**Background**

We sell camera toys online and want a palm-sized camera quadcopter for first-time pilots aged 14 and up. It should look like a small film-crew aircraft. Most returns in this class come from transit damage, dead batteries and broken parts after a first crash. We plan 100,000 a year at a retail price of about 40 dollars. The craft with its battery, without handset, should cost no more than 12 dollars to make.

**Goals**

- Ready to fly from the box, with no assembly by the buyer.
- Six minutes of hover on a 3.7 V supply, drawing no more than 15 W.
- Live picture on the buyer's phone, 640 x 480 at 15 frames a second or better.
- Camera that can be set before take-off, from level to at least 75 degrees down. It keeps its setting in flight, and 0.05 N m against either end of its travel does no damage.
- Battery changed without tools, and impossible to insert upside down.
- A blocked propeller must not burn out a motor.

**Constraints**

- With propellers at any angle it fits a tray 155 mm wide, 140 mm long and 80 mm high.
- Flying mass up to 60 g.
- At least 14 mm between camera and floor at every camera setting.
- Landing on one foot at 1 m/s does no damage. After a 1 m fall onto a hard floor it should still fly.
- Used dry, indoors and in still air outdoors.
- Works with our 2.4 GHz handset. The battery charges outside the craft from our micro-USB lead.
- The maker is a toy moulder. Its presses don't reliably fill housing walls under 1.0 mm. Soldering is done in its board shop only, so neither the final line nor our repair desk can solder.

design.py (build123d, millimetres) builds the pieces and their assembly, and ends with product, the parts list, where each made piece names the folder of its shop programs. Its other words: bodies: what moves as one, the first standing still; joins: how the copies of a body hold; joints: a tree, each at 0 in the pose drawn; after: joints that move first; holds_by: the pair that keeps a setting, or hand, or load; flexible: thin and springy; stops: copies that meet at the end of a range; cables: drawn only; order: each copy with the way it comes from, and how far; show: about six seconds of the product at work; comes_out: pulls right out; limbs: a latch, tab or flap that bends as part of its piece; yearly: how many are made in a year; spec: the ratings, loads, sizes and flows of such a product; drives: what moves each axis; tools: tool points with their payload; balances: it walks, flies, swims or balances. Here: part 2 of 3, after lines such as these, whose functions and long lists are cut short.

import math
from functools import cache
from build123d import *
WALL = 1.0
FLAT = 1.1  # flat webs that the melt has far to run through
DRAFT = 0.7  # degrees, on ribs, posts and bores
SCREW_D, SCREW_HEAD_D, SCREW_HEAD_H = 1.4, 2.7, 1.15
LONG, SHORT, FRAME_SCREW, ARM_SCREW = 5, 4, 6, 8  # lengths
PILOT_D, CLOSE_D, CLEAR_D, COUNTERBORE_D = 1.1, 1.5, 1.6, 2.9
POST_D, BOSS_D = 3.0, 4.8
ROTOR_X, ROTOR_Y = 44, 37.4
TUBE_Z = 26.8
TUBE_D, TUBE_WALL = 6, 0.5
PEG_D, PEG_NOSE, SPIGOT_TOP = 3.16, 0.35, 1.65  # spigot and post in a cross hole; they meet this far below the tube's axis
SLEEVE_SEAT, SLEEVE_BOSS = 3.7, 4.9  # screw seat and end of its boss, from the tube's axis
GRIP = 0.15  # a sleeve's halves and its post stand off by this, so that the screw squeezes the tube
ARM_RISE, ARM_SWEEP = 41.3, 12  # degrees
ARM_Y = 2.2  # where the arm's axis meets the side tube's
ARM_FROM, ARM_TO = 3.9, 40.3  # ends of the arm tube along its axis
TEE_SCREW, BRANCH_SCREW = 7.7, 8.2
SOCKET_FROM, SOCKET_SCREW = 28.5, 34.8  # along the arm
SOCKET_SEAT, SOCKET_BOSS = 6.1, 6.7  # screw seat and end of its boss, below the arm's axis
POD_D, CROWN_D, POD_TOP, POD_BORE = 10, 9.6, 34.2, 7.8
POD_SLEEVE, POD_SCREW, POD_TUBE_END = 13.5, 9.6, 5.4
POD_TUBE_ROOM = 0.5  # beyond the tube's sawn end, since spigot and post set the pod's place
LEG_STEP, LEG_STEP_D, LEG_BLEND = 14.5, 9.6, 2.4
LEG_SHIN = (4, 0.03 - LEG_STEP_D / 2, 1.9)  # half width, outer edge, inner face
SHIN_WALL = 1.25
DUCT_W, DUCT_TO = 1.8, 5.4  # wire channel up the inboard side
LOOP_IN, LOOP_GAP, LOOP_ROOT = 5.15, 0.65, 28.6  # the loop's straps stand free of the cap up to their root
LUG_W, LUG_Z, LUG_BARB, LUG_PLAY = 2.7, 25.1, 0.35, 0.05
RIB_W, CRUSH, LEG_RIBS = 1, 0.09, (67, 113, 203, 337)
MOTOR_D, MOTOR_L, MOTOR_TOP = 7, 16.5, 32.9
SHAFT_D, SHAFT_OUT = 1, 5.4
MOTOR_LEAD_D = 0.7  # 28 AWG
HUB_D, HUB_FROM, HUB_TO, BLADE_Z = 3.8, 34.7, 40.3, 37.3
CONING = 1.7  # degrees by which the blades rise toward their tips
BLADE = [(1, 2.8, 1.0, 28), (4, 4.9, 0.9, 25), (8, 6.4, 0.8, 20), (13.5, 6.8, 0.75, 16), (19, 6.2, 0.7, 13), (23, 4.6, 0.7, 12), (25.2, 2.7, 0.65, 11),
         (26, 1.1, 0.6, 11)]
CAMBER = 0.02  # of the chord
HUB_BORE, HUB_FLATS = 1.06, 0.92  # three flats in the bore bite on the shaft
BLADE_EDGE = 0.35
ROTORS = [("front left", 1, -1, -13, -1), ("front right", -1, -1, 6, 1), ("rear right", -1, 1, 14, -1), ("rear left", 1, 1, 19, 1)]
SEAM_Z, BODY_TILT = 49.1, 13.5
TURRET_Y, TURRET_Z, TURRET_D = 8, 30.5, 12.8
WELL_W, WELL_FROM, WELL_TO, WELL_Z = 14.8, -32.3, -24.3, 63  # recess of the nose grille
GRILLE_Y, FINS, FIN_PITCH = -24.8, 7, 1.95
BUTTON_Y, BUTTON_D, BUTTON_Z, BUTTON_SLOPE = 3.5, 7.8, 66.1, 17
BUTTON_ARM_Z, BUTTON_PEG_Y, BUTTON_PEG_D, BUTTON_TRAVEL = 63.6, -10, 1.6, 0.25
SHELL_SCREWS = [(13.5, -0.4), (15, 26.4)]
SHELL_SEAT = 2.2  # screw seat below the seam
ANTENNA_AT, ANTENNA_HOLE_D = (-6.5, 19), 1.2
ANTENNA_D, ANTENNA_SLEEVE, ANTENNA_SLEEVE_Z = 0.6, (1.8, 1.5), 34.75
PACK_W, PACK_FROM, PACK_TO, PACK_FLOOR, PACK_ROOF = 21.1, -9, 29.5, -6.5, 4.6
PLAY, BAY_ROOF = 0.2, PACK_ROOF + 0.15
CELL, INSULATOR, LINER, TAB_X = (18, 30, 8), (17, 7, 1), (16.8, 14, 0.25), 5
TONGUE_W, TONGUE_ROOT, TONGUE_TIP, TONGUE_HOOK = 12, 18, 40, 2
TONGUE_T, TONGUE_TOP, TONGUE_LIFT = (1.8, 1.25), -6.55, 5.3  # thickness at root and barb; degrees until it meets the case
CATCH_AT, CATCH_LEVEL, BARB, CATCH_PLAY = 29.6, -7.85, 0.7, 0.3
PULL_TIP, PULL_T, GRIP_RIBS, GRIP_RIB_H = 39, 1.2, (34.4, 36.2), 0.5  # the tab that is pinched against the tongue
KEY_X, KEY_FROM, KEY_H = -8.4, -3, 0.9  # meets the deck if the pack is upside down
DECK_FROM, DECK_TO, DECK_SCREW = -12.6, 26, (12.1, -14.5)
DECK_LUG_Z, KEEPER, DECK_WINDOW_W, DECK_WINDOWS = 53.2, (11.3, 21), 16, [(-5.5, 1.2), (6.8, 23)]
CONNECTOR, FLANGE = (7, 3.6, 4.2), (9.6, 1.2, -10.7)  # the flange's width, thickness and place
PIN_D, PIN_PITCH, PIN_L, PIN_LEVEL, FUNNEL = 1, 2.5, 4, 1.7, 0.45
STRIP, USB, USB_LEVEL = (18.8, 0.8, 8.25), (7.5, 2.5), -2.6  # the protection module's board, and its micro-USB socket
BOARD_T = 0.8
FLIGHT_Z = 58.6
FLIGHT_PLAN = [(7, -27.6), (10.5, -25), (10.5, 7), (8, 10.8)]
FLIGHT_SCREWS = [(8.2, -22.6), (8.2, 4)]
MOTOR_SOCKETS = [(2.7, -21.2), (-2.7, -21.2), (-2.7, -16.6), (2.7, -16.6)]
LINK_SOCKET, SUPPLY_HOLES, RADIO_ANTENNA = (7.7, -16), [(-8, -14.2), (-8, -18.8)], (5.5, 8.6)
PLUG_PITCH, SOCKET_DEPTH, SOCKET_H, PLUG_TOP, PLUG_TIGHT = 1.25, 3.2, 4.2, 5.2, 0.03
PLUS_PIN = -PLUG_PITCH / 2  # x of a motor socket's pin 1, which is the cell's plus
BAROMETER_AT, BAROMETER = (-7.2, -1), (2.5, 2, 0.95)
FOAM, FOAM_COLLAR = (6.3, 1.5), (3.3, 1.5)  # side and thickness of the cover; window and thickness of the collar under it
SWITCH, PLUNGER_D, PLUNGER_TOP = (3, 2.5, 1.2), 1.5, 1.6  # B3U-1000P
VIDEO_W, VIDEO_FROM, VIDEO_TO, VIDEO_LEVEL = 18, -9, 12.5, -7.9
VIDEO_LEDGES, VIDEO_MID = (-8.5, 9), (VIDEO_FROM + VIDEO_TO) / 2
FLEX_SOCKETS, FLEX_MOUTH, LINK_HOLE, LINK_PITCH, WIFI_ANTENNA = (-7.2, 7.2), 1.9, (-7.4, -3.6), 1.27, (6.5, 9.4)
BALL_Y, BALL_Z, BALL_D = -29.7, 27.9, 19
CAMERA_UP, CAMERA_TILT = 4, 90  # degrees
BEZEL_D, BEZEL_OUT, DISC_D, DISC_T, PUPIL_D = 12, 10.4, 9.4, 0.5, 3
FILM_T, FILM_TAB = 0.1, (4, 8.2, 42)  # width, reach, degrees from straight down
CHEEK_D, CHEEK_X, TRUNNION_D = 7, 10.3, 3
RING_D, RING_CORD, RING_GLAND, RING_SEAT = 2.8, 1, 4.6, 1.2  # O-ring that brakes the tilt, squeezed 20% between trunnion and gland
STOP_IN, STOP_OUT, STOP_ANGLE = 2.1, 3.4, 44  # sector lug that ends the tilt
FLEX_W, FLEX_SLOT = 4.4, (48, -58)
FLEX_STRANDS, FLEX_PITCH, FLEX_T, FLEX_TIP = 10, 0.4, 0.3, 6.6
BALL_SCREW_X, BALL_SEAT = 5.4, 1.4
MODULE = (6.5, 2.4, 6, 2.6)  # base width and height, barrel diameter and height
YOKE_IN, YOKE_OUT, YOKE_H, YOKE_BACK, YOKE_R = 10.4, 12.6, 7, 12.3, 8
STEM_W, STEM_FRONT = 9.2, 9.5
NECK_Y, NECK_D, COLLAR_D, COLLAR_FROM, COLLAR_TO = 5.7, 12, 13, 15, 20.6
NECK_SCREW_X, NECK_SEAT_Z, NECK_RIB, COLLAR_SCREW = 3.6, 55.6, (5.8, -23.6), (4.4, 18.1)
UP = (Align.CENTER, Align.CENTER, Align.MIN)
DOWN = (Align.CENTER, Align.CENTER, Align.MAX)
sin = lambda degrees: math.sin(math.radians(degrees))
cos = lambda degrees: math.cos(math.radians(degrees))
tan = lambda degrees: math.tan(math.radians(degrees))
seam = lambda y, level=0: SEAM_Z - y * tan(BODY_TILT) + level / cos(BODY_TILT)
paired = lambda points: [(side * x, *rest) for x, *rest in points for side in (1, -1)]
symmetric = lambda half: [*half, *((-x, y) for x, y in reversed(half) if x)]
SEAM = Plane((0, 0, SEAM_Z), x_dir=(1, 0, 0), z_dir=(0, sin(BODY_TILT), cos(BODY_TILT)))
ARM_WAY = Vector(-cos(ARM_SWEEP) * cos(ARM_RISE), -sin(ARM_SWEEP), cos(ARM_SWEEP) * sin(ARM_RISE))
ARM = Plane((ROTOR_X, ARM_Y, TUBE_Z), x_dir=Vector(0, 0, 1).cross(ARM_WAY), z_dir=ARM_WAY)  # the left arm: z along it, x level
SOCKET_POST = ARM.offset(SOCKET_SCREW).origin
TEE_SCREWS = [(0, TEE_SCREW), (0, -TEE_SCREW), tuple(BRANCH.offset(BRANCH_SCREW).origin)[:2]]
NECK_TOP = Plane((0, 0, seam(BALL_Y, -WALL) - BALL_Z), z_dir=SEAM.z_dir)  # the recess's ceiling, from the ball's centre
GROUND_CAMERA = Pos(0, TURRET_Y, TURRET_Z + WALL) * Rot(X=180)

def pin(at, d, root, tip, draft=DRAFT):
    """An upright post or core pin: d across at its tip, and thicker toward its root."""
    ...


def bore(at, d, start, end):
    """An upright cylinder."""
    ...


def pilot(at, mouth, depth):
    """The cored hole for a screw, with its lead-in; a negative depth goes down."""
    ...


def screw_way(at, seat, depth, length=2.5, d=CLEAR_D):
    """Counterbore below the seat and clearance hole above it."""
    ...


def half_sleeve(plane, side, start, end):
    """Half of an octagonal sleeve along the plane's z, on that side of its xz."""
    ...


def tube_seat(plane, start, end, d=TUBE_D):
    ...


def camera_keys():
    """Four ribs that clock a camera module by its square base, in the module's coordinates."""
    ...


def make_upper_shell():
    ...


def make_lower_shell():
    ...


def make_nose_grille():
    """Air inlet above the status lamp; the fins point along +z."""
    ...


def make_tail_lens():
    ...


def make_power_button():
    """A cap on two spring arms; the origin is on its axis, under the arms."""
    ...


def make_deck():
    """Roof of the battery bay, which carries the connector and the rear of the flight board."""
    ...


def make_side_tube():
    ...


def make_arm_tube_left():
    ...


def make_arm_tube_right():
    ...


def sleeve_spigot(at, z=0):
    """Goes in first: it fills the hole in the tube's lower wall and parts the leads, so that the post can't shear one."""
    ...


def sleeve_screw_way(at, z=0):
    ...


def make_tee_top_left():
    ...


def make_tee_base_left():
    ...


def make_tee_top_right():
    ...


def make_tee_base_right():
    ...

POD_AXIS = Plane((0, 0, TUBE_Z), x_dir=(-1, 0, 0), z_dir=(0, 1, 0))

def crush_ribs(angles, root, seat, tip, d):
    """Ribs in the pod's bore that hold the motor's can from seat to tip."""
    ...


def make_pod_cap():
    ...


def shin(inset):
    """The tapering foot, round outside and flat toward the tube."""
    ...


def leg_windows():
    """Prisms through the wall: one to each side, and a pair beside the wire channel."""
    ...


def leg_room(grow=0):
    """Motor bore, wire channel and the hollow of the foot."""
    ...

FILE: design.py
def make_leg():
    with BuildPart() as ribs:
        add(crush_ribs(LEG_RIBS, LEG_STEP + 0.5, MOTOR_TOP - MOTOR_L, MOTOR_TOP - MOTOR_L + 2.5, MOTOR_D + 0.05))
        extrude(shin(SHIN_WALL).faces().sort_by(Axis.Z)[-1], amount=2, both=True, mode=Mode.SUBTRACT)
    with BuildPart() as leg:
        with Locations((0, 0, LEG_STEP)):
            Cone(LEG_STEP_D / 2, POD_D / 2, TUBE_Z - LEG_STEP, align=UP)
        with BuildSketch(Plane.XY.offset(LEG_STEP)):
            RectangleRounded(DUCT_W + 2 * WALL - 0.2, DUCT_TO + WALL - 0.1, 0.8, align=(Align.CENTER, Align.MIN))
        extrude(amount=TUBE_Z - LEG_STEP, taper=-0.5)
        add(shin(0))
        fillet(leg.edges().group_by(Axis.Z)[0], 0.4)
        with BuildSketch(Plane.YZ):
            with BuildLine():
                ends = (LEG_SHIN[2] - 0.4, LEG_STEP - LEG_BLEND), (LEG_SHIN[2] + LEG_BLEND - 0.4, LEG_STEP)
                RadiusArc(*ends, 1.2 * LEG_BLEND)
                Polyline(ends[1], (ends[0][0], LEG_STEP), ends[0])
            make_face()
        extrude(amount=LEG_BLEND, both=True)
        add(half_sleeve(POD_AXIS, -1, 1, POD_SLEEVE))
        add(pin((0, POD_SCREW), BOSS_D, TUBE_Z - 1, TUBE_Z - SLEEVE_BOSS))
        with BuildSketch(Plane.YZ):
            tip = -LOOP_IN - LUG_BARB
            Polygon((-4.3, LUG_Z), (-4.3, TUBE_Z - 0.2), (-POD_D / 2 + 0.1, TUBE_Z - 0.2), (tip, LUG_Z + 0.3), (tip, LUG_Z), align=None)
        extrude(amount=LUG_W / 2, both=True)
        add(leg_room(), mode=Mode.SUBTRACT)
        add([tube_seat(POD_AXIS, POD_TUBE_END - POD_TUBE_ROOM, POD_SLEEVE), tube_seat(POD_AXIS, 0, POD_TUBE_END, 4)], mode=Mode.SUBTRACT)
        add(sleeve_spigot((0, POD_SCREW), TUBE_Z))
        add(sleeve_screw_way((0, POD_SCREW), TUBE_Z), mode=Mode.SUBTRACT)
        split(bisect_by=Plane.XY.offset(TUBE_Z - GRIP), keep=Keep.BOTTOM)
        add(ribs.part)
        add(leg_windows(), mode=Mode.SUBTRACT)
    return leg.part


def blade_section(radius, chord, thickness, angle, hand):
    """Leading edge, trailing edge and the middle of the camber line, on the blade that points along +y."""
    middle, half = Vector(0, radius, radius * tan(CONING)), Vector(-hand, 0, tan(angle)) * chord / 2
    return middle + half, middle - half, middle + Vector(0, 0, CAMBER * chord)


def propeller(hand):
    """The origin is on the axis, level with the blades' roots."""
    sections = []
    for row in BLADE:
        lead, trail, middle = blade_section(*row, hand)
        edge, half = Vector(0, 0, BLADE_EDGE / 2), Vector(0, 0, row[2] / 2)
        sections.append(Wire([Edge.make_three_point_arc(lead + edge, middle + half, trail + edge), Edge.make_line(trail + edge, trail - edge),
                              Edge.make_three_point_arc(trail - edge, middle - half, lead - edge), Edge.make_line(lead - edge, lead + edge)]))
    with BuildPart() as made:
        add(bore((0, 0), HUB_D, HUB_FROM - BLADE_Z, HUB_TO - BLADE_Z))
        fillet(made.edges().sort_by(Axis.Z)[-1], 0.8)
        with PolarLocations(0, 2):
            add(Solid.make_loft(sections))
        with BuildSketch(Plane.XY.offset(HUB_FROM - BLADE_Z)):
            Circle(HUB_BORE / 2)
            RegularPolygon(HUB_FLATS / 2, 3, major_radius=False, mode=Mode.INTERSECT)
        extrude(amount=MOTOR_TOP + SHAFT_OUT - HUB_FROM, mode=Mode.SUBTRACT)
        with Locations((0, 0, HUB_FROM - BLADE_Z)):
            Cone(SHAFT_D / 2 + 0.3, SHAFT_D / 2 - 0.1, 0.4, align=UP, mode=Mode.SUBTRACT)
    return made.part


def make_propeller_cw():
    return propeller(-1)


def make_propeller_ccw():
    return propeller(1)


# Camera: the ball's pieces look along +z, with the pivots on x and +y up

def ball_half(side):
    """A solid half ball with half of each cheek and trunnion, on that side of z = 0."""
    with BuildPart() as half:
        Sphere(BALL_D / 2, rotation=(0, 0, -90))
        Cylinder(CHEEK_D / 2, 2 * CHEEK_X, rotation=(0, 90, 0))
        Cylinder(TRUNNION_D / 2, 2 * YOKE_OUT - 0.2, rotation=(0, 90, 0))
        chamfer(half.edges().filter_by(GeomType.CIRCLE).filter_by(lambda e: abs(e.center().X) > YOKE_OUT - 0.3), 0.3)
        split(bisect_by=Plane.XY, keep=Keep.TOP if side > 0 else Keep.BOTTOM)
    return half.part


def ball_room(inset=WALL):
    return Solid.make_sphere(BALL_D / 2 - inset).rotate(Axis.Z, -90)


def make_ball_front():
    floor = BEZEL_OUT - DISC_T - FLAT
    with BuildPart() as inner:
        for at in paired([(BALL_SCREW_X, 0)]):
            add(pin(at, POST_D + 0.1, BALL_D / 2, 0))
        add(Pos(Z=floor) * camera_keys())
        add(ball_room(WALL / 2), mode=Mode.INTERSECT)
    with BuildPart() as front:
        add(ball_half(1))
        add(pin((0, 0), BEZEL_D - 0.3, 6, BEZEL_OUT, 5))
        chamfer(front.edges().filter_by(GeomType.CIRCLE).sort_by(Axis.Z)[-1], 0.4)
        add(ball_room(), mode=Mode.SUBTRACT)
        add(inner.part)
        add([bore((0, 0), MODULE[2] + 0.1, 0, floor), bore((0, 0), PUPIL_D, floor, BEZEL_OUT), bore((0, 0), DISC_D + 0.2, BEZEL_OUT - DISC_T, BEZEL_OUT)],
            mode=Mode.SUBTRACT)
        add([pilot(at, 0, LONG - BALL_SEAT + 0.6) for at in paired([(BALL_SCREW_X, 0)])], mode=Mode.SUBTRACT)
    return front.part


def sector(middle, angle, inner, outer):
    """Part of a ring, so many degrees wide."""
    with BuildSketch() as made:
        Polygon((0, 0), *[(2 * outer * cos(middle + k * angle / 2), 2 * outer * sin(middle + k * angle / 2)) for k in (-1, 0, 1)], align=None)
        Circle(outer, mode=Mode.INTERSECT)
        Circle(inner, mode=Mode.SUBTRACT)
    return made.sketch


def make_ball_back():
    """Its slot."""
    with BuildPart() as inner:
        for at in paired([(BALL_SCREW_X, 0)]):
            add(pin(at, BOSS_D, -BALL_D / 2, 0))
        add(ball_room(WALL / 2), mode=Mode.INTERSECT)
    with BuildPart() as notch:
        with BuildSketch(Plane.YZ.offset(CHEEK_X - 1)):
            add(sector(-90, CAMERA_TILT + STOP_ANGLE, STOP_IN - PLAY, CHEEK_D))
        extrude(amount=1.5, dir=(1, 0, 0))
    with BuildPart() as back:
        add(ball_half(-1))
        add(ball_room(), mode=Mode.SUBTRACT)
        add(inner.part)
        add([notch.part, flex_slot()], mode=Mode.SUBTRACT)
        add([screw_way(at, -BALL_SEAT, 8) for at in paired([(BALL_SCREW_X, 0)])], mode=Mode.SUBTRACT)
    return back.part


def flex_slot():
    low, high = ((BALL_D / 2 - WALL) * sin(angle) for angle in sorted(FLEX_SLOT))
    return Solid.make_box(FLEX_W, high - low, BALL_D / 2, Plane((-FLEX_W / 2, low, -BALL_D / 2 - 1)))


def make_lens_disc():
    with BuildPart() as disc:
        Cylinder(DISC_D / 2, DISC_T, align=UP)
    return disc.part


def film_outline():
    width, reach, _ = FILM_TAB
    with BuildSketch() as outline:
        Circle(DISC_D / 2)
        RectangleRounded(width, reach, 0.8, align=(Align.CENTER, Align.MAX))
    return outline.sketch


def make_lens_film():
    with BuildPart() as film:
        extrude(film_outline(), amount=FILM_T)
    return film.part


def neck_side(inset):
    """The neck's outline from the side, drawn out along x with its draft."""
    top = lambda y: NECK_TOP.origin.Z - y * tan(BODY_TILT) - inset
    fore, aft = NECK_Y - COLLAR_D, NECK_Y + COLLAR_D
    with BuildPart() as made:
        with BuildSketch(Plane.YZ):
            Polygon((fore, COLLAR_FROM + inset), (aft, COLLAR_FROM + inset), (aft, top(aft)), (fore, top(fore)), align=None)
        extrude(amount=COLLAR_D, taper=0.6)
    return made.part


def bracket_room():
    """Hollow of the neck and the flex's way down the stem, in the left half."""
    top = NECK_TOP.origin.Z - NECK_Y * tan(BODY_TILT)
    with BuildPart() as room:
        add(bore((0, NECK_Y), NECK_D - 2 * WALL, COLLAR_FROM, top + 3))
        add(neck_side(WALL + 0.2), mode=Mode.INTERSECT)
        with BuildSketch(Plane.YZ.offset(NECK_SCREW_X - POST_D / 2)), Locations((NECK_Y, top - 4.7)):
            RectangleRounded(POST_D, 8, 0.5, align=(Align.CENTER, Align.MIN))
        extrude(amount=5, taper=-DRAFT, mode=Mode.SUBTRACT)
        fore, aft = STEM_FRONT + WALL, YOKE_BACK + 0.1 - WALL
        with BuildSketch(Plane.YZ):
            Polygon((aft, COLLAR_FROM - 0.2), (fore, COLLAR_FROM + 2), (NECK_Y + 3.8, COLLAR_FROM + 3), (NECK_Y + 3.8, top + 1), (NECK_Y + 2.6, top + 1),
                    (NECK_Y + 2.6, COLLAR_FROM + 2), (STEM_FRONT + 0.1, COLLAR_FROM + 1.1),
                    (fore, COLLAR_FROM), (fore, 8.2), (STEM_FRONT - 1, 8.2), (STEM_FRONT - 1, 5), (aft, 5), align=None)
        extrude(amount=FLEX_W / 2, both=True)
    return room.part


def yoke_side():
    """The yoke's outline from the side, drawn out along x with its draft."""
    with BuildPart() as made:
        with BuildSketch(Plane.YZ), Locations((YOKE_BACK / 2 + 2, 0)):
            SlotCenterToCenter(YOKE_BACK + 4, YOKE_H + 0.2)
        extrude(amount=YOKE_OUT + 1, taper=0.6)
    return made.part


COLLAR_AXIS = Plane((0, *COLLAR_SCREW), z_dir=(1, 0, 0))
DOWEL_AXIS = Plane((0, (STEM_FRONT + YOKE_BACK) / 2 + 0.2, 0), z_dir=(1, 0, 0))


def bracket_half(hand):
    """Half of the neck, stem and yoke; the origin is the ball's centre."""
    neck = (0, NECK_Y)
    with BuildPart() as yoke:
        with BuildSketch() as plan:
            Polygon((0, YOKE_BACK), (0, BALL_D / 2 + 0.4), (YOKE_IN, BALL_D / 2 + 0.3), (YOKE_IN, -YOKE_H), (YOKE_OUT, -YOKE_H), (YOKE_OUT, YOKE_BACK - 0.15),
                    align=None)
            fillet(plan.vertices().group_by(Axis.X)[-1].sort_by(Axis.Y)[-1], YOKE_R)
            fillet(plan.vertices().filter_by(lambda v: abs(v.X - YOKE_IN) < 0.01 and v.Y > 5)[0], YOKE_R - 2)
        extrude(amount=YOKE_H, both=True)
        add(yoke_side(), mode=Mode.INTERSECT)
    with BuildPart() as half:
        with BuildSketch(Plane.XZ.offset(-NECK_Y)):
            r, collar = NECK_D / 2, COLLAR_D / 2
            Polygon((0, COLLAR_FROM - 1), (collar - 1.5, COLLAR_FROM - 1), (collar, COLLAR_FROM + 0.5), (collar, COLLAR_TO - 0.3), (r, COLLAR_TO),
                    (r, COLLAR_TO + 12), (0, COLLAR_TO + 12), align=None)
        revolve(axis=Axis((*neck, 0), (0, 0, 1)))
        add(neck_side(0), mode=Mode.INTERSECT)
        with BuildSketch(Plane.YZ):
            Polygon((STEM_FRONT + 0.3, 1), (YOKE_BACK + 0.1, 1), (YOKE_BACK + 0.1, COLLAR_FROM), (YOKE_BACK - 0.8, COLLAR_FROM + 1.4),
                    (STEM_FRONT, COLLAR_FROM + 1.4), (STEM_FRONT, 4), align=None)
        extrude(amount=STEM_W / 2, dir=(1, 0, 0), taper=DRAFT)
        add(yoke.part)
        add(bracket_room(), mode=Mode.SUBTRACT)
        if hand > 0:  # the stop
            with BuildSketch(Plane.YZ.offset(YOKE_IN)):
                add(sector(CAMERA_TILT / 2 - CAMERA_UP, STOP_ANGLE, STOP_IN, STOP_OUT))
            extrude(amount=0.8, dir=(-1, 0, 0))
        with Locations(Plane.YZ.offset(YOKE_IN)):
            Cylinder((TRUNNION_D + PLAY) / 2, YOKE_H, mode=Mode.SUBTRACT)
            if hand < 0:
                Cylinder(RING_GLAND / 2, RING_SEAT, align=UP, mode=Mode.SUBTRACT)
                Cone(RING_GLAND / 2 + 0.25, RING_GLAND / 2, 0.3, align=UP, mode=Mode.SUBTRACT)
        add(pilot((NECK_SCREW_X, NECK_Y), NECK_SEAT_Z - BALL_Z - 1.6, -3.9), mode=Mode.SUBTRACT)
        if hand > 0:
            add(COLLAR_AXIS * pin((0, 0), POST_D + 0.9, 5.4, 0))
            add(COLLAR_AXIS * pilot((0, 0), 0, LONG - BALL_SEAT + 0.6), mode=Mode.SUBTRACT)
            add(DOWEL_AXIS * bore((0, 0), 1.2, -1.5, 0))
        else:
            add((COLLAR_AXIS * pin((0, 0), BOSS_D, 6, 0)) & bore(neck, NECK_D - WALL, COLLAR_FROM, COLLAR_TO + 2))
            add([COLLAR_AXIS * (Rot(X=180) * screw_way((0, 0), -BALL_SEAT, 6)), DOWEL_AXIS * bore((0, 0), 1.26, 0, 1.8)], mode=Mode.SUBTRACT)
            mirror(about=Plane.YZ, mode=Mode.REPLACE)
    return half.part


def make_bracket_left():
    return bracket_half(1)


def make_bracket_right():
    return bracket_half(-1)


# Battery pack, in the frame of the seam

PACK_L, PACK_MID, PACK_RIM = PACK_TO - PACK_FROM, (PACK_FROM + PACK_TO) / 2, PACK_FLOOR + WALL
CELL_FROM, CELL_TOP = PACK_TO - WALL - 0.25 - CELL[1], PACK_ROOF - WALL  # 0.85 is left under the cell for swelling
BULKHEAD_Y, BULKHEAD_FOOT = CELL_FROM - INSULATOR[2], -3.9  # back and lower edge of the wall between cell and protection module
STRIP_Y, STRIP_TOP = BULKHEAD_Y - WALL - 0.1, CELL_TOP - 0.2  # back and top of the protection module


def pack_block(inset):
    with BuildPart() as block:
        with BuildSketch(Plane.XY.offset(PACK_RIM)), Locations((0, PACK_MID)):
            RectangleRounded(PACK_W - 2 * inset, PACK_L - 2 * inset, 1.4 - inset)
        extrude(amount=PACK_ROOF - PACK_RIM - inset, taper=0.6)
        fillet(block.edges().group_by(Axis.Z)[-1], 1.2 - inset)
    return block.part


def pack_windows():
    """For the connector's pins, and for the charging lead, which the bay covers in flight."""
    with BuildPart() as made:
        with BuildSketch(Plane.XZ.offset(-PACK_FROM - WALL - 0.3)):
            with Locations((0, PIN_LEVEL)):
                SlotCenterToCenter(PIN_PITCH, PIN_D + 2 * FUNNEL + 0.3)
            with Locations((0, USB_LEVEL)):
                RectangleRounded(USB[0] + 0.2, USB[1] + 0.2, 0.6)
        extrude(amount=25)
    return made.part


def grip_ribs(level, way):
    """Corners of the cross ribs on a finger's face at this level, from front to rear."""
    return [(y + along, level + way * up) for y in GRIP_RIBS for along, up in ((-0.5, 0), (-0.35, GRIP_RIB_H), (0.35, GRIP_RIB_H), (0.5, 0))]


def make_pack_case():
    under = PACK_ROOF - PULL_T
    with BuildPart() as pull:
        with BuildSketch(Plane.YZ):
            Polygon((PACK_TO - 0.5, PACK_RIM), (PACK_TO, PACK_RIM), (PACK_TO + 0.12, under), (PULL_TIP, under), (PULL_TIP - 0.1, PACK_ROOF + 1),
                    (PULL_TIP - 1.1, PACK_ROOF + 1), (PULL_TIP - 1.3, PACK_ROOF), *grip_ribs(PACK_ROOF, 1)[::-1], (PACK_TO - 1.5, PACK_ROOF),
                    (PACK_TO - 1.5, under + 0.5), align=None)
        extrude(amount=TONGUE_W / 2, both=True)
        for x, _ in paired([(TONGUE_W / 3, 0)]):
            with BuildSketch(Plane.YZ.offset(x)):
                Polygon((PACK_TO, under - 2.8), (PULL_TIP - 2, under), (PACK_TO, under), align=None)
            extrude(amount=WALL / 2, both=True)
    with BuildPart() as bulkhead:  # takes the push of the pins from one side, and the cell in a crash from the other
        with BuildSketch(Plane.XY.offset(BULKHEAD_FOOT)), Locations((0, BULKHEAD_Y - WALL / 2)):
            Rectangle(PACK_W - WALL, WALL - 0.1)
        extrude(amount=CELL_TOP - BULKHEAD_FOOT + 0.1, taper=-0.5)
        add(pack_block(WALL / 2), mode=Mode.INTERSECT)
    with BuildPart() as case:
        add([pack_block(0), pull.part])
        add([pack_block(WALL), pack_windows()], mode=Mode.SUBTRACT)
        add(bulkhead.part)
    return case.part


def make_pack_base():
    """The tongue lies below the floor, so that it stays out of the cell's room when it is pressed."""
    under, tip = TONGUE_TOP - TONGUE_T[1], CATCH_LEVEL - BARB
    with BuildPart() as base:
        with BuildSketch(Plane.XY.offset(PACK_FLOOR)), Locations((0, PACK_MID)):
            RectangleRounded(PACK_W, PACK_L, 1.4)
        extrude(amount=WALL)
        chamfer(base.edges().group_by(Axis.Z)[0].sort_by(Axis.Y)[0], 0.5)
        with BuildSketch(Plane.XY.offset(PACK_RIM)), Locations((0, PACK_MID)):
            RectangleRounded(PACK_W - 2 * WALL - 0.1, PACK_L - 2 * WALL - 0.1, 0.6)
            with Locations((0, WALL)):
                Rectangle(PACK_W - 4 * WALL - 0.1, PACK_L - 2 * WALL - 0.1, mode=Mode.SUBTRACT)
        extrude(amount=0.6)
        with Locations((KEY_X, KEY_FROM, PACK_FLOOR)):
            Box(WALL, TONGUE_ROOT - KEY_FROM, KEY_H, align=(Align.CENTER, Align.MIN, Align.MAX))
        with Locations((0, TONGUE_ROOT, PACK_FLOOR)):
            Box(TONGUE_W + 2, PACK_L, 3, align=(Align.CENTER, Align.MIN, Align.MIN), mode=Mode.SUBTRACT)
        with BuildSketch(Plane.YZ):
            Polygon((TONGUE_ROOT, PACK_RIM), (TONGUE_ROOT - 2.5, PACK_FLOOR), (TONGUE_ROOT, PACK_RIM - TONGUE_T[0]), (CATCH_AT - 2.4, under + 0.03),
                    (CATCH_AT - 0.5, tip), (CATCH_AT, tip), (CATCH_AT, under), *grip_ribs(under, -1), (TONGUE_TIP - 1.4, under),
                    (TONGUE_TIP - 1.2, under - TONGUE_HOOK), (TONGUE_TIP - 0.1, under - TONGUE_HOOK), (TONGUE_TIP, TONGUE_TOP),
                    (PACK_TO - WALL - 0.3, TONGUE_TOP), align=None)
        extrude(amount=TONGUE_W / 2, both=True)
    return base.part


def make_pack_liner():
    """Closes the slots beside the tongue."""
    with BuildPart() as liner:
        with BuildSketch():
            RectangleRounded(*LINER[:2], 0.6)
        extrude(amount=LINER[2])
    return liner.part


def make_cell_insulator():
    with BuildPart() as insulator:
        with BuildSketch():
            RectangleRounded(*INSULATOR[:2], 0.6)
        extrude(amount=INSULATOR[2])
    return insulator.part

# Boards

def make_flight_board():
    with BuildPart() as board:
        with BuildSketch():
            Polygon(*symmetric(FLIGHT_PLAN), align=None)
            with Locations(*paired(FLIGHT_SCREWS)):
                Circle(CLEAR_D / 2, mode=Mode.SUBTRACT)
        extrude(amount=BOARD_T)
    return board.part


def make_video_board():
    with BuildPart() as board:
        Box(VIDEO_W, VIDEO_TO - VIDEO_FROM, BOARD_T, align=UP)
    return board.part


def make_barometer_collar():
    """Double-sided foam tape round the sensor, which holds the cover clear of its vent."""
    with BuildPart() as collar:
        with BuildSketch():
            RectangleRounded(FOAM[0], FOAM[0], 0.6)
            RectangleRounded(FOAM_COLLAR[0], FOAM_COLLAR[0], 0.5, mode=Mode.SUBTRACT)
        extrude(amount=FOAM_COLLAR[1])
    return collar.part


def make_barometer_foam():
    """Open-cell foam without adhesive: air passes, draught and light don't."""
    with BuildPart() as foam:
        with BuildSketch():
            RectangleRounded(FOAM[0], FOAM[0], 0.6)
        extrude(amount=FOAM[1])
    return foam.part


# Bought parts

def make_screw(length):
    with BuildPart() as screw:
        with BuildSketch(Plane.XZ):
            Polygon((0, -length), (0.15, -length), (SCREW_D / 2, 1.1 - length), (SCREW_D / 2, 0), (SCREW_HEAD_D / 2, 0), (SCREW_HEAD_D / 2, 0.65),
                    (0.95, SCREW_HEAD_H), (0, SCREW_HEAD_H), align=None)
        revolve(axis=Axis.Z)
        with Locations((0, 0, SCREW_HEAD_H)), PolarLocations(0, 2, angular_range=180):
            Box(1.5, 0.35, 0.7, align=DOWN, mode=Mode.SUBTRACT)
    return screw.part


def make_motor_can():
    """Can, brush cap, magnet and bushes; the origin is the middle of the front face."""
    with BuildPart() as can:
        with BuildSketch(Plane.XZ):
            r = MOTOR_D / 2
            Polygon((0, -MOTOR_L), (r - 0.2, -MOTOR_L), (r, 0.3 - MOTOR_L), (r, -0.3), (r - 0.3, 0), (1.2, 0), (1.2, 0.5), (SHAFT_D / 2 + 0.02, 0.5),
                    (SHAFT_D / 2 + 0.02, -11.8), (2.4, -11.8), (2.4, -0.6),
                    (r - 0.3, -0.6), (r - 0.3, -13.4), (1, -13.4), (1, -15.5), (0, -15.5), align=None)
        revolve(axis=Axis.Z)
    return can.part


def make_motor_rotor():
    """Shaft, commutator and cup winding."""
    with BuildPart() as rotor:
        with BuildSketch(Plane.XZ):
            r = SHAFT_D / 2
            Polygon((0, -15.45), (0.8, -15.2), (0.8, -13.1), (3, -13.1), (3, -1.2), (2.6, -1.2), (2.6, -12.1), (r, -12.1), (r, SHAFT_OUT - 0.2),
                    (r - 0.2, SHAFT_OUT), (0, SHAFT_OUT), align=None)
        revolve(axis=Axis.Z)
    return rotor.part


def make_camera_module():
    """The origin is the front of the barrel, which looks along +z."""
    base, base_h, barrel, barrel_h = MODULE
    with BuildPart() as module:
        Cylinder(barrel / 2, barrel_h, align=DOWN)
        chamfer(module.edges().sort_by(Axis.Z)[-1], 0.3)
        Cone(0.6, 1.3, 0.5, align=DOWN, mode=Mode.SUBTRACT)
        with Locations((0, 0, -barrel_h)):
            Box(base, base, base_h, align=DOWN)
    return module.part


def make_friction_ring():
    with BuildPart() as ring:
        Torus((RING_D + RING_CORD) / 2, RING_CORD / 2)
    return ring.part


def make_antenna_sleeve():
    """Shrunk on the wire inside the shell, and larger than its hole, so that it takes a pull."""
    with BuildPart() as sleeve:
        with BuildSketch():
            Circle(ANTENNA_SLEEVE[0] / 2)
            Circle(ANTENNA_D / 2, mode=Mode.SUBTRACT)
        extrude(amount=ANTENNA_SLEEVE[1])
    return sleeve.part


def make_socket(ways):
    """Upright wafer at 1.25 pitch, with a keyway for its plug."""
    width = PLUG_PITCH * (ways - 1) + 3
    with BuildPart() as socket:
        Box(width, SOCKET_DEPTH, SOCKET_H, align=UP)
        with Locations((0, 0, 1.2)):
            Box(width - 0.9, SOCKET_DEPTH - 0.9, SOCKET_H, align=UP, mode=Mode.SUBTRACT)
            with Locations((0, SOCKET_DEPTH / 2)):
                Box(1.1, 2, SOCKET_H, align=UP, mode=Mode.SUBTRACT)
    return socket.part


def make_plug(ways):
    width = PLUG_PITCH * (ways - 1) + 3
    with BuildPart() as plug:
        with Locations((0, 0, 1.2)):
            Box(width - 0.9 + PLUG_TIGHT, SOCKET_DEPTH - 0.9 + PLUG_TIGHT, PLUG_TOP - 1.2, align=UP)
            Box(1, SOCKET_DEPTH / 2, PLUG_TOP - 1.2, align=(Align.CENTER, Align.MIN, Align.MIN))
        with Locations((0, 0, PLUG_TOP)):
            Box(width - 0.55, SOCKET_DEPTH - 0.9, 0.8, align=DOWN)
    return plug.part


def make_barometer():
    with BuildPart() as barometer:
        Box(*BAROMETER, align=UP)
    return barometer.part


def make_switch_body():
    with BuildPart() as body:
        Box(*SWITCH, align=UP)
        add(bore((0, 0), PLUNGER_D + 0.3, 0.4, SWITCH[2]), mode=Mode.SUBTRACT)
    return body.part


def make_switch_plunger():
    with BuildPart() as plunger:
        add(bore((0, 0), PLUNGER_D, 0.4 + BUTTON_TRAVEL + 0.05, PLUNGER_TOP))
    return plunger.part


def make_battery_connector():
    with BuildPart() as connector:
        with Locations((0, PACK_FROM, BAY_ROOF)):
            Box(*CONNECTOR, align=(Align.CENTER, Align.MAX, Align.MAX))
        with Locations((0, FLANGE[2], BAY_ROOF)):
            Box(*FLANGE[:2], CONNECTOR[2], align=DOWN)
        with Locations(Plane.XZ.offset(-PACK_FROM - PIN_L)), Locations(*paired([(PIN_PITCH / 2, PIN_LEVEL)])):
            Cylinder(PIN_D / 2, PIN_L + 1, align=UP)
        chamfer(connector.edges().filter_by(GeomType.CIRCLE).group_by(Axis.Y)[-1], 0.3)
    return connector.part


def make_protection_module():
    """A board across the cell's tabs, shut in between the case's front wall and its bulkhead, with both sockets on it."""
    face = PACK_FROM + WALL + 0.12
    with BuildPart() as module:
        with Locations((0, STRIP_Y, STRIP_TOP)):
            Box(*STRIP, align=(Align.CENTER, Align.MAX, Align.MAX))
            Box(CONNECTOR[0], STRIP_Y - face, 2 * (STRIP_TOP - PIN_LEVEL), align=(Align.CENTER, Align.MAX, Align.MAX))
        with BuildSketch(Plane.XZ.offset(-STRIP_Y)), Locations((0, USB_LEVEL)):
            RectangleRounded(*USB, 0.5)
        extrude(amount=STRIP_Y - face)
        with Locations(Plane((0, face, 0), x_dir=(1, 0, 0), z_dir=(0, 1, 0))):
            with Locations((0, -USB_LEVEL)):
                Box(6.9, 1.85, 3.5, align=UP, mode=Mode.SUBTRACT)  # micro-USB B
            with Locations(*paired([(PIN_PITCH / 2, -PIN_LEVEL)])):
                Cylinder(PIN_D / 2 + 0.01, PIN_L - WALL + 0.3, align=UP, mode=Mode.SUBTRACT)
                Cone(PIN_D / 2 + FUNNEL, PIN_D / 2, 0.6, align=UP, mode=Mode.SUBTRACT)
    return module.part


def make_cell():
    with BuildPart() as cell:
        with Locations((0, CELL_FROM, CELL_TOP)):
            Box(*CELL, align=(Align.CENTER, Align.MIN, Align.MAX))
        fillet(cell.edges().filter_by(Axis.Y), 1.2)
    return cell.part


# Where the pieces go

BAY = SEAM.location
FLIP = Rot(X=180)
PODS = [Pos(side * ROTOR_X, end * ROTOR_Y) * Rot(Z=90 + 90 * end) for _, side, end, *_ in ROTORS]
MOTORS = [Pos(side * ROTOR_X, end * ROTOR_Y, MOTOR_TOP) for _, side, end, *_ in ROTORS]
PROPELLERS = [Pos(side * ROTOR_X, end * ROTOR_Y, BLADE_Z) * Rot(Z=angle) for _, side, end, angle, _ in ROTORS]
TEES = {side: Plane((side * ROTOR_X, 0, TUBE_Z), x_dir=(-cos(ARM_RISE), 0, side * sin(ARM_RISE)), z_dir=(side * sin(ARM_RISE), 0, cos(ARM_RISE))).location
        for side in (1, -1)}
SIDE_TUBES = {side: Plane((side * ROTOR_X, 0, TUBE_Z), x_dir=(side, 0, 0), z_dir=(0, -side, 0)).location for side in (1, -1)}
RIGHT_ARM = Plane((-ROTOR_X, ARM_Y, TUBE_Z), x_dir=(ARM.x_dir.X, -ARM.x_dir.Y, 0), z_dir=(-ARM_WAY.X, ARM_WAY.Y, ARM_WAY.Z))
BRACKET = Pos(0, BALL_Y, BALL_Z)
BALL = BRACKET * Rot(X=90 - CAMERA_UP)
BOARD_TOP = FLIGHT_Z + BOARD_T
VIDEO = BAY * Pos(0, VIDEO_MID, VIDEO_LEVEL) * Rot(Y=180)
LINK = Pos(*LINK_SOCKET, BOARD_TOP) * Rot(Z=90)
POD_SCREWS = [pod * Pos(0, POD_SCREW, TUBE_Z - SLEEVE_SEAT) * FLIP for pod in PODS]
TUBE_SCREWS = [TEES[side] * Pos(side * x, y, -SLEEVE_SEAT) * FLIP for side in (1, -1) for x, y in TEE_SCREWS]
BODY_SCREWS = [Pos(x, y, seam(y) - SHELL_SEAT) * FLIP for x, y in paired(SHELL_SCREWS)]
ARM_SCREWS = [Pos(x, y, z - SOCKET_SEAT) * FLIP for x, y, z in paired([tuple(SOCKET_POST)])]
CAMERA_SCREWS = [BALL * Pos(x, 0, -BALL_SEAT) * FLIP for x in (BALL_SCREW_X, -BALL_SCREW_X)] + [BRACKET * Pos(-BALL_SEAT, *COLLAR_SCREW) * Rot(Y=-90)] + [
    Pos(x, BALL_Y + NECK_Y, NECK_SEAT_Z) for x in (NECK_SCREW_X, -NECK_SCREW_X)]

if __name__ == "__main__":
    pod_cap, leg, side_tube = make_pod_cap(), make_leg(), make_side_tube()
    can, rotor, propeller_cw, propeller_ccw = make_motor_can(), make_motor_rotor(), make_propeller_cw(), make_propeller_ccw()
    long_screw, short_screw, frame_screw, arm_screw = (make_screw(length) for length in (LONG, SHORT, FRAME_SCREW, ARM_SCREW))
    module = make_camera_module()
    socket, plug = make_socket(2), make_plug(2)
    assembly = Compound(children=[
        Pos() * make_lower_shell(),  # Lower shell-1
        Pos() * make_upper_shell(),  # Upper shell-1
        Pos(0, GRILLE_Y, WELL_Z) * Rot(X=90) * make_nose_grille(),  # Nose grille-1
        Pos() * make_tail_lens(),  # Tail lens-1
        Pos(0, BUTTON_Y, BUTTON_ARM_Z) * make_power_button(),  # Power button-1
        Pos() * make_deck(),  # Deck-1
        ARM.location * make_arm_tube_left(),  # Arm tube left-1
        RIGHT_ARM.location * make_arm_tube_right(),  # Arm tube right-1
        *[place * side_tube for place in SIDE_TUBES.values()],  # Side tube
        TEES[1] * make_tee_top_left(),  # Tee top left-1
        TEES[1] * make_tee_base_left(),  # Tee base left-1
        TEES[-1] * make_tee_top_right(),  # Tee top right-1
        TEES[-1] * make_tee_base_right(),  # Tee base right-1
        *[place * pod_cap for place in PODS],  # Pod cap
        *[place * leg for place in PODS],  # Leg
        *[place * can for place in MOTORS[0::2]],  # Motor CW
        *[place * can for place in MOTORS[1::2]],  # Motor CCW
        *[place * rotor for place in MOTORS[0::2]],  # Motor rotor CW
        *[place * rotor for place in MOTORS[1::2]],  # Motor rotor CCW
        *[place * propeller_cw for place in PROPELLERS[0::2]],  # Propeller CW
        *[place * propeller_ccw for place in PROPELLERS[1::2]],  # Propeller CCW
        BRACKET * make_bracket_left(),  # Bracket left-1
        BRACKET * make_bracket_right(),  # Bracket right-1
        BRACKET * Pos(RING_CORD / 2 - YOKE_IN - RING_SEAT + 0.1) * Rot(Y=90) * make_friction_ring(),  # Friction ring-1
        BALL * make_ball_front(),  # Ball front-1
        BALL * make_ball_back(),  # Ball back-1
        BALL * Pos(Z=BEZEL_OUT - DISC_T) * make_lens_disc(),  # Lens disc-1
        BALL * Pos(Z=BEZEL_OUT) * Rot(Z=-FILM_TAB[2]) * make_lens_film(),  # Lens film-1
        BALL * Pos(Z=BEZEL_OUT - DISC_T - FLAT) * module,  # Camera module-1
        GROUND_CAMERA * module,  # Ground camera-1
        Pos(Z=FLIGHT_Z) * make_flight_board(),  # Flight board-1
        VIDEO * make_video_board(),  # Video board-1
        Pos(*ANTENNA_AT, ANTENNA_SLEEVE_Z) * make_antenna_sleeve(),  # Antenna sleeve-1
        Pos(*BAROMETER_AT, BOARD_TOP) * make_barometer(),  # Barometer-1
        Pos(*BAROMETER_AT, BOARD_TOP) * make_barometer_collar(),  # Barometer collar-1
        Pos(*BAROMETER_AT, BOARD_TOP + FOAM_COLLAR[1]) * make_barometer_foam(),  # Barometer foam-1
        Pos(0, BUTTON_Y, BOARD_TOP) * make_switch_body(),  # Tact switch-1
        Pos(0, BUTTON_Y, BOARD_TOP) * make_switch_plunger(),  # Tact switch plunger-1
        *[Pos(*at, BOARD_TOP) * socket for at in MOTOR_SOCKETS],  # Motor socket
        *[Pos(*at, BOARD_TOP) * plug for at in MOTOR_SOCKETS],  # Motor plug
        LINK * make_socket(4),  # Video socket-1
        LINK * make_plug(4),  # Video plug-1
        BAY * make_battery_connector(),  # Battery connector-1
        BAY * make_pack_case(),  # Pack case-1
        BAY * make_pack_base(),  # Pack base-1
        BAY * Pos(0, PACK_TO - WALL - 0.02 - LINER[1] / 2, PACK_RIM) * make_pack_liner(),  # Pack liner-1
        BAY * make_cell(),  # Cell-1
        BAY * Pos(0, CELL_FROM, STRIP_TOP - INSULATOR[1] / 2) * Rot(X=90) * make_cell_insulator(),  # Cell insulator-1
        BAY * make_protection_module(),  # Protection module-1
        *[place * frame_screw for place in POD_SCREWS + TUBE_SCREWS],  # Frame screw
        *[place * arm_screw for place in ARM_SCREWS],  # Arm screw
        *[place * long_screw for place in BODY_SCREWS + CAMERA_SCREWS],  # Screw
        *[Pos(*at, DECK_LUG_Z + WALL) * short_screw for at in paired([DECK_SCREW])],  # Short screw
        *[Pos(*at, BOARD_TOP) * short_screw for at in paired(FLIGHT_SCREWS)],  # Short screw
    ])

# Leads

PLUGS_Z = BOARD_TOP + PLUG_TOP
in_bay = lambda x, along, level: SEAM.from_local_coords((x, along, level))
in_ball = lambda y, z: Plane(BALL).from_local_coords((0, y, z))
on_video = lambda x, y, z=0: Plane(VIDEO).from_local_coords((x, y, BOARD_T + z))


def lead(d, finish, points, bodies=()):
    """A cable through these points; those that bodies doesn't name are on the frame."""
    points, through = [Vector(p) for p in points], []
    for k, point in enumerate(points):
        near = points[max(k - 1, 0):k + 2]
        way = sum(((b - a).normalized() for a, b in zip(near, near[1:])), Vector())
        through.append([bodies[k] if k < len(bodies) else "frame", list(point), list(way.normalized())])
    return {"d": d, "finish": finish, "through": through}


def motor_leads(k):
    """Both leads of motor k: up the leg's channel, along the side tube and up the arm, past the posts, to its plug. Red and white are plus."""
    _, side, end, _, hand = ROTORS[k]
    x, y = MOTOR_SOCKETS[k]
    low, beside, leads = MOTOR_TOP - MOTOR_L, (PEG_D + TUBE_D - 2 * TUBE_WALL) / 4, []
    for lane, colour in zip((1, -1), ("red", "blue") if hand < 0 else ("white", "black")):
        turn, pole = -lane * end * side, x + lane * PLUS_PIN
        in_pod = [(0.35, 1, low), (0.35, 2.6, low - 0.45), (0.35, 4.4, low + 1.6), (0.35, 4.5, TUBE_Z - 3), (0.8, 6.3, TUBE_Z - 0.3),
                  (beside, POD_SCREW - 0.8, TUBE_Z), (beside, POD_SCREW + 2, TUBE_Z)]
        in_tee = [(beside * turn, TEE_SCREW + 3, 0), (beside * turn, TEE_SCREW - 0.8, 0), (0.7 * turn, 3, 0.4 * end), (2.7, 0.4 * turn + 0.6 * end, 0.4 * end)]
        in_arm = [(beside, BRANCH_SCREW - 1), (beside, BRANCH_SCREW + 2), (beside, SOCKET_SCREW - 3), (beside, SOCKET_SCREW + 3), (0.8, ARM_TO + 0.5)]
        points = [Plane(PODS[k]).from_local_coords((lane * u, v, w)) for u, v, w in in_pod]
        points += [Plane(TEES[side]).from_local_coords((side * u, -end * v, w)) for u, v, w in in_tee]
        points += [(side * p.X, p.Y, p.Z) for p in (ARM.from_local_coords((-lane * u, 0.4 * end, along)) for u, along in in_arm)]
        points += [(side * 11.6, -7.4 + 0.7 * lane, BOARD_TOP + 0.5 * end), (side * 6.8, -9.6 + 0.6 * lane, PLUGS_Z - 0.4 + 0.5 * end),
                   (side * 4.6, y + 3.4, PLUGS_Z + 1.5), (pole, y + 0.6, PLUGS_Z + 1.2), (pole, y, PLUGS_Z)]
        leads.append(lead(MOTOR_LEAD_D, colour + " plastic", points))
    return leads


def supply_lead(k, colour):
    """The battery connector's pigtail, soldered to the flight board before that is fitted."""
    pole, (x, y) = (k - 0.5) * PIN_PITCH, SUPPLY_HOLES[k]
    points = [in_bay(pole, PACK_FROM - CONNECTOR[1], PIN_LEVEL + 1), (pole - 1, DECK_FROM - 1 - 1.4 * k, FLIGHT_Z - 3.4), (x + 2, y, FLIGHT_Z - 2.4)]
    return lead(1.3, colour + " plastic", [*points, (x, y, FLIGHT_Z)])


def link_lead(k, colour):
    """From the video plug round the flight board's edge, and down ahead of the pack to the video board."""
    x, y = LINK_SOCKET[0], LINK_SOCKET[1] + (1.5 - k) * PLUG_PITCH
    hole, lane = (LINK_HOLE[0], LINK_HOLE[1] - k * LINK_PITCH), 0.55 * k
    edge = (FLIGHT_PLAN[1][0] + 0.8, LINK_SOCKET[1] - lane)
    return lead(0.5, colour + " plastic", [
        (x, y, PLUGS_Z), (x + 1.2, y, PLUGS_Z + 1.1), (*edge, BOARD_TOP + 2), (*edge, FLIGHT_Z - 1), (8.6 - lane, -14.4, seam(-14, 1.5)),
        (7.4 - lane, -13.2, seam(-13, -2)), on_video(lane - 7.2, -11.8), on_video(lane - 7.2, -9.6, 1.8),
        on_video(hole[0] + 0.5, hole[1] - 0.6, 1.8), on_video(*hole)])


def cell_tab(x):
    """Passes under the insulator and the bulkhead to the protection module."""
    return lead(0.15, "nickel", [in_bay(x, along, BULKHEAD_FOOT + up) for along, up in ((CELL_FROM, 0.1), (BULKHEAD_Y, -0.4), (STRIP_Y, -0.4))], ["pack"] * 3)


def flex(points, bodies=()):
    """A camera's flat cable, as strands side by side."""
    ways = [Vector((k - (FLEX_STRANDS - 1) / 2) * FLEX_PITCH, 0, 0) for k in range(FLEX_STRANDS)]
    return [lead(FLEX_T, "#c0752a plastic", [Vector(p) + way for p in points], bodies) for way in ways]


FLEX_Y, FLEX_LEVEL = BALL_Y + NECK_Y + 3.2, VIDEO_LEVEL + 0.45  # where the front flex leaves the neck; the sockets' mouths
FRONT_FLEX = [
    in_ball(0.5, BEZEL_OUT - DISC_T - FLAT - MODULE[1] - MODULE[3]), in_ball(-2, 1), in_ball(-3, -3),
    *[(0, BALL_Y + y, BALL_Z + z) for y, z in ((5, 3), (8.6, 5.6), (10.8, 8.4), (10.9, COLLAR_FROM - 0.6), (10.1, COLLAR_FROM + 1.6))],
    *[(0, y, seam(y, level)) for y, level in ((FLEX_Y, -5.5), (FLEX_Y, -1.2), (FLEX_Y + 0.2, 0.5), (-18, 1.2), (-13.8, 0.5), (-13.2, -2.5))],
    in_bay(0, VIDEO_FROM - 2.4, FLEX_LEVEL + 1.2), *[in_bay(0, VIDEO_MID + FLEX_SOCKETS[0] - FLEX_MOUTH - out, FLEX_LEVEL) for out in (2, 0)]]
# round the board's rear edge, in a loop that lets the tip be drawn back and pushed in from above
DOWN_FLEX = [(0, TURRET_Y + MODULE[0] / 2, TURRET_Z + 5.7), in_bay(0, VIDEO_TO + 2.6, FLEX_LEVEL - 2.2), in_bay(0, VIDEO_TO + 3.7, FLEX_LEVEL - 1.1),
             *[in_bay(0, VIDEO_MID + FLEX_SOCKETS[1] + FLEX_MOUTH + out, FLEX_LEVEL) for out in (4, 2, 0)]]
WIFI_WIRE = [on_video(*WIFI_ANTENNA), on_video(*WIFI_ANTENNA, 0.6),
             *[(ANTENNA_AT[0], ANTENNA_AT[1] - ahead, z) for ahead, z in ((7, 36.1), (3.2, 36.2), (0.7, 37))],
             *[(*ANTENNA_AT, ANTENNA_SLEEVE_Z + up) for up in (ANTENNA_SLEEVE[1], 0, -1.4)],
             (-9, 20.6, 31.6), (-20, 23.7, 31), (-33.5, 25.8, 29.4)]
RADIO_WIRE = [(*RADIO_ANTENNA, FLIGHT_Z), (RADIO_ANTENNA[0], 11, FLIGHT_Z - 2), *[(x, y, seam(y, 8)) for x, y in ((RADIO_ANTENNA[0], 24), (0, 27.5), (-8, 25))]]

ABS = {"material": "ABS", "finish": "black plastic"}
TUBE = {"material": "aluminium 6063-T6", "finish": "aluminium"}
made = lambda kind, *names: {name: {"folder": name.lower().replace(" ", "_"), **kind} for name in names}
copies = lambda name, first, last: [f"{name}-{k}" for k in range(first, last + 1)]
MOTOR_NAMES = {hand: f"716 coreless motor {hand} 3.7 V 1.7 A, 52000 rpm free, 4.2 A stalled" for hand in ("CW", "CCW")}
HANDS = [("CW", 1), ("CCW", 1), ("CW", 2), ("CCW", 2)]  # of each rotor, and its copy
SWITCH_NAME = "tact switch B3U-1000P, 3 x 2.5 x 1.6, 12 V 50 mA"
put = lambda names, way, travel=20: {"put": [names] if isinstance(names, str) else names, "from": list(way), "travel": travel}
ABOVE, BELOW, AFT = (0, 0, 1), (0, 0, -1), tuple(SEAM.y_dir)
LOOK = Plane(BALL).z_dir


def side_frame(name, side, rotors, tee_screws):
    over = Plane(TEES[side]).z_dir
    steps = [{"put": [f"Tee base {name}-1"]}, put(f"Side tube-{1 + (side < 0)}", over), put(f"Arm tube {name}-1", over)]
    for k in rotors:
        hand, n = HANDS[k]
        steps += [put(f"Leg-{k + 1}", BELOW), put([f"Motor {hand}-{n}", f"Motor rotor {hand}-{n}"], ABOVE, 30), put(f"Pod cap-{k + 1}", ABOVE),
                  put(f"Frame screw-{k + 1}", BELOW)]
    steps += [put(f"Tee top {name}-1", over), put(tee_screws, -over)]
    return {"group": f"{name} frame", "steps": steps}


product = {
    "name": "Mini camera quadcopter",
    "yearly": 100000,
    "balances": True,
    "pieces": {
        **made(ABS, "Upper shell", "Lower shell", "Power button", "Deck", "Tee top left", "Tee base left", "Tee top right", "Tee base right", "Pod cap", "Leg",
               "Bracket left", "Bracket right", "Ball front", "Ball back", "Pack case", "Pack base", "Nose grille"),
        **made({"material": "PC", "finish": "#202226 plastic"}, "Tail lens"),  # smoked, so that the tail lamp shows through
        **made({"material": "PA6", "finish": "black plastic"}, "Propeller CW", "Propeller CCW"),
        **made(TUBE, "Side tube", "Arm tube left", "Arm tube right"),
        **made({"material": "PC", "finish": "clear"}, "Lens disc"),
        **made({"material": "PC", "finish": "black plastic"}, "Pack liner"),
        **made({"material": "PET", "finish": "clear", "flexible": True}, "Lens film"),
        **made({"material": "foam", "finish": "black foam"}, "Barometer collar", "Barometer foam", "Cell insulator"),
        **made({"material": "FR4", "finish": "green"}, "Flight board", "Video board"),
        **{f"Motor {hand}": {"bought": name, "material": "steel", "finish": "nickel", "grams": 2.4} for hand, name in MOTOR_NAMES.items()},
        **{f"Motor rotor {hand}": {"bought": name, "material": "steel", "finish": "steel", "grams": 0.5} for hand, name in MOTOR_NAMES.items()},
        **{name: {"bought": f"CMOS camera module 6.5 x 6.5, 2.8 V, {kind}", "material": "plastic", "finish": "black plastic", "grams": 0.3}
           for name, kind in (("Camera module", "640 x 480, 8-bit parallel on a 21-way flex"), ("Ground camera", "320 x 240, serial on a 13-way flex"))},
        "Barometer": {"bought": "barometric sensor BMP280, 2.8 V", "material": "steel", "finish": "steel", "grams": 0.01},
        "Tact switch": {"bought": SWITCH_NAME, "material": "plastic", "finish": "steel", "grams": 0.03},
        "Tact switch plunger": {"bought": SWITCH_NAME, "material": "plastic", "finish": "black plastic", "grams": 0.01},
        "Motor socket": {"bought": "2-way socket, 1.25 pitch, upright, 3.6 A", "material": "PA6", "finish": "white plastic", "grams": 0.06},
        "Motor plug": {"bought": "2-way keyed plug, 1.25 pitch, 3.6 A", "material": "PA6", "finish": "white plastic", "grams": 0.04},
        "Video socket": {"bought": "4-way socket, 1.25 pitch, upright, 1 A", "material": "PA6", "finish": "white plastic", "grams": 0.1},
        "Video plug": {"bought": "4-way keyed plug, 1.25 pitch, 1 A", "material": "PA6", "finish": "white plastic", "grams": 0.07},
        "Battery connector": {"bought": "flanged 2-pin battery connector, 1 mm pins, 15 A", "material": "PA6", "finish": "black plastic", "grams": 0.3},
        "Cell": {"bought": "lithium polymer pouch cell 801830, 3.7 V 400 mAh 25C, 50C burst", "material": "aluminium", "finish": "aluminium",
                 "grams": 9},
        "Protection module": {"bought": "1S lithium protection and TP4056 charger board, 15 A out, 0.4 A in, thermistor, 2-pin and micro-USB sockets",
                              "material": "FR4", "finish": "green plastic", "grams": 0.7},
        "Antenna sleeve": {"bought": "adhesive-lined heat-shrink sleeve 1.8 x 1.5", "material": "rubber", "finish": "black rubber", "grams": 0.01},
        "Friction ring": {"bought": f"ORING {RING_D}x{RING_CORD}", "material": "silicone", "finish": "black rubber"},
        **{name: {"bought": f"TAPPING {SCREW_D}x{length}", "finish": "blackened steel"}
           for name, length in (("Screw", LONG), ("Frame screw", FRAME_SCREW), ("Arm screw", ARM_SCREW))},
        "Short screw": {"bought": f"TAPPING {SCREW_D}x{SHORT}"},
    },
    "bodies": {
        "frame": ["Lower shell-1"],
        **{f"{name} rotor": [f"Motor rotor {hand}-{n}", f"Propeller {hand}-{n}"] for (name, *_), (hand, n) in zip(ROTORS, HANDS)},
        "camera": ["Ball front-1", "Ball back-1", "Camera module-1", "Lens disc-1", "Lens film-1", "Screw-5", "Screw-6"],
        "pack": ["Pack case-1", "Pack base-1", "Pack liner-1", "Cell-1", "Cell insulator-1", "Protection module-1"],
    },
    "joins": [
        *[[f"Propeller {hand}-{n}", f"Motor rotor {hand}-{n}", "press"] for hand, n in HANDS],
        *[[f"Motor {hand}-{n}", f"Pod cap-{k + 1}", "press"] for k, (hand, n) in enumerate(HANDS)],
        *[[f"Leg-{k}", f"Pod cap-{k}", "snap"] for k in range(1, 5)], ["Upper shell-1", "Lower shell-1", "snap"],
        *[[f"Side tube-{1 + (side < 0)}", f"Leg-{k}", "clamp"] for k, (_, side, *_) in enumerate(ROTORS, 1)],
        *[[tube_, f"Tee base {name}-1", "clamp"] for k, name in enumerate(("left", "right"), 1) for tube_ in (f"Side tube-{k}", f"Arm tube {name}-1")],
        *[[f"Arm tube {name}-1", "Lower shell-1", "clamp"] for name in ("left", "right")],
        ["Nose grille-1", "Upper shell-1", "glue"], ["Tail lens-1", "Upper shell-1", "glue"], ["Power button-1", "Upper shell-1", "glue"],
        ["Bracket left-1", "Bracket right-1", "glue"],  # at the dowel: the camera is changed as a unit
        # Lens disc, video board, cell, liner and insulator are on adhesive tape, and the film only clings until it is peeled off
        ["Camera module-1", "Ball front-1", "glue"], ["Lens disc-1", "Ball front-1", "glue"], ["Lens film-1", "Lens disc-1", "glue"],
        ["Ground camera-1", "Lower shell-1", "glue"], ["Video board-1", "Lower shell-1", "glue"],
        ["Battery connector-1", "Deck-1", "glue"],  # only keeps it up in its slots: the flanges take the pack's push and pull
        ["Barometer-1", "Flight board-1", "solder"], ["Barometer collar-1", "Flight board-1", "glue"], ["Barometer foam-1", "Barometer collar-1", "glue"],
        # The plugs hold by their friction locks and are pulled by hand
        ["Tact switch-1", "Flight board-1", "solder"], ["Video socket-1", "Flight board-1", "solder"], ["Video plug-1", "Video socket-1", "press"],
        *[[f"Motor socket-{k}", "Flight board-1", "solder"] for k in range(1, 5)],
        *[[f"Motor plug-{k}", f"Motor socket-{k}", "press"] for k in range(1, 5)],
        ["Pack base-1", "Pack case-1", "weld"], ["Cell-1", "Pack case-1", "glue"], ["Cell insulator-1", "Cell-1", "glue"],
        ["Pack liner-1", "Pack base-1", "glue"],
    ],
    "joints": [
        *[{"name": f"{name} rotor", "type": "hinge", "on": "frame", "moves": f"{name} rotor", "at": [side * ROTOR_X, end * ROTOR_Y, MOTOR_TOP],
           "axis": [0, 0, hand]} for name, side, end, _, hand in ROTORS],
        {"name": "camera tilt", "type": "hinge", "on": "frame", "moves": "camera", "at": [0, BALL_Y, BALL_Z], "axis": [1, 0, 0], "range": [0, CAMERA_TILT],
         "holds_by": ["Friction ring-1", "Ball front-1"]},
        {"name": "pack", "type": "slide", "on": "frame", "moves": "pack", "at": list(in_bay(0, PACK_MID, 0)), "axis": list(AFT), "range": [0, 46],
         "comes_out": True, "after": {"pack latch": TONGUE_LIFT}, "holds_by": ["Pack base-1", "Lower shell-1"]},
    ],
    "stops": [
        *[{"joint": "camera tilt", "at": at, "between": ["Ball back-1", "Bracket left-1"]} for at in (0, CAMERA_TILT)],
        {"joint": "pack", "at": 0, "between": ["Pack case-1", "Battery connector-1"]},
    ],
    "limbs": [
        {"name": "pack latch", "of": "Pack base-1",
         "box": [[-TONGUE_W / 2 - 0.4, TONGUE_ROOT + 0.3, PACK_FLOOR - 4], [TONGUE_W / 2 + 0.4, TONGUE_TIP + 1, PACK_RIM + 0.3]],
         "at": list(in_bay(0, TONGUE_ROOT + 0.3, PACK_RIM - TONGUE_T[0] / 2)), "axis": [1, 0, 0], "range": [0, TONGUE_LIFT]},
        {"name": "button", "of": "Power button-1", "box": [[-5, BUTTON_PEG_Y - BUTTON_Y + 2.2, -4], [5, 5, 5]],
         "at": [0, BUTTON_PEG_Y + 2.2, BUTTON_ARM_Z + FLAT / 2], "axis": [-1, 0, 0],
         "range": [0, math.degrees(BUTTON_TRAVEL / (BUTTON_Y - BUTTON_PEG_Y - 2.2))], "with": ["Tact switch plunger-1"]},
    ],
    # With its propeller a motor runs at 31,000 rpm and lifts 25 g on 3.7 V. Less the drop in pack and leads, the four lift 1.6 times the weight
    # on a fresh cell and 1.4 times at half charge. The craft hovers at 23,500 rpm and 4 A.
    "drives": [{"joint": f"{name} rotor", "by": [f"Motor {hand}-{n}", f"Motor rotor {hand}-{n}"], "rated": 0.0011, "peak": 0.0023, "speed": 31000 * 6}
               for (name, *_), (hand, n) in zip(ROTORS, HANDS)],
    "tools": [{"on": "Ball front-1", "at": list(in_ball(0, BEZEL_OUT)), "payload_kg": 0}],

    # Rails:
    #   cell, 3.7 V, 7 A at full throttle and 14 A peak: cell (20 A burst), protection module and battery connector (15 A), two 22 AWG leads,
    #     flight board J1, reverse-polarity MOSFET Q5; charged outside the craft through the pack's micro-USB socket
    #   +2V8, 40 mA, from regulator U5: controller U1, inertial sensor U2, barometer U3, radio U4
    #   video supply, 3.7 V 0.2 A: plug J6 and the four-way lead to the video board
    #   RAISED, 3.3 to 3.9 V, 160 mA of 500, from the video board's step-up stage, which holds it down to 2 V in: Wi-Fi camera chip
    #   the video board's own +2V8, 40 mA, from its regulator U3: both cameras
    # Motors, 1.7 A each and 3.4 A peak: low-side MOSFETs Q1 to Q4 with flyback diodes, plugs J2 to J5 (3.6 A, plus on pin 1), a 28 AWG pair each
    #   Shunts R15 to R18 go to the controller, which holds each motor to 3.4 A and stops all four when one takes over 2.5 A for 0.2 s
    # Nose and tail lamps, 20 mA: low-side MOSFET Q6
    # Front and ground camera: a flex each, to J2 and J3 of the video board
    # Power button: tact switch SW1 to the controller's wake pin; a long press or the handset's stop key turns Q1 to Q4 off
    "cables": [
        *[cable for k in range(len(ROTORS)) for cable in motor_leads(k)],
        *[supply_lead(k, colour) for k, colour in enumerate(("red", "black"))],
        *[link_lead(k, colour) for k, colour in enumerate(("red", "black", "yellow", "green"))],
        cell_tab(TAB_X), cell_tab(-TAB_X),
        *flex(FRONT_FLEX, ["camera"] * 3), *flex(DOWN_FLEX),
        lead(ANTENNA_D, "white plastic", WIFI_WIRE), lead(ANTENNA_D, "white plastic", RADIO_WIRE),  # quarter-wave antennas, open at their ends
    ],
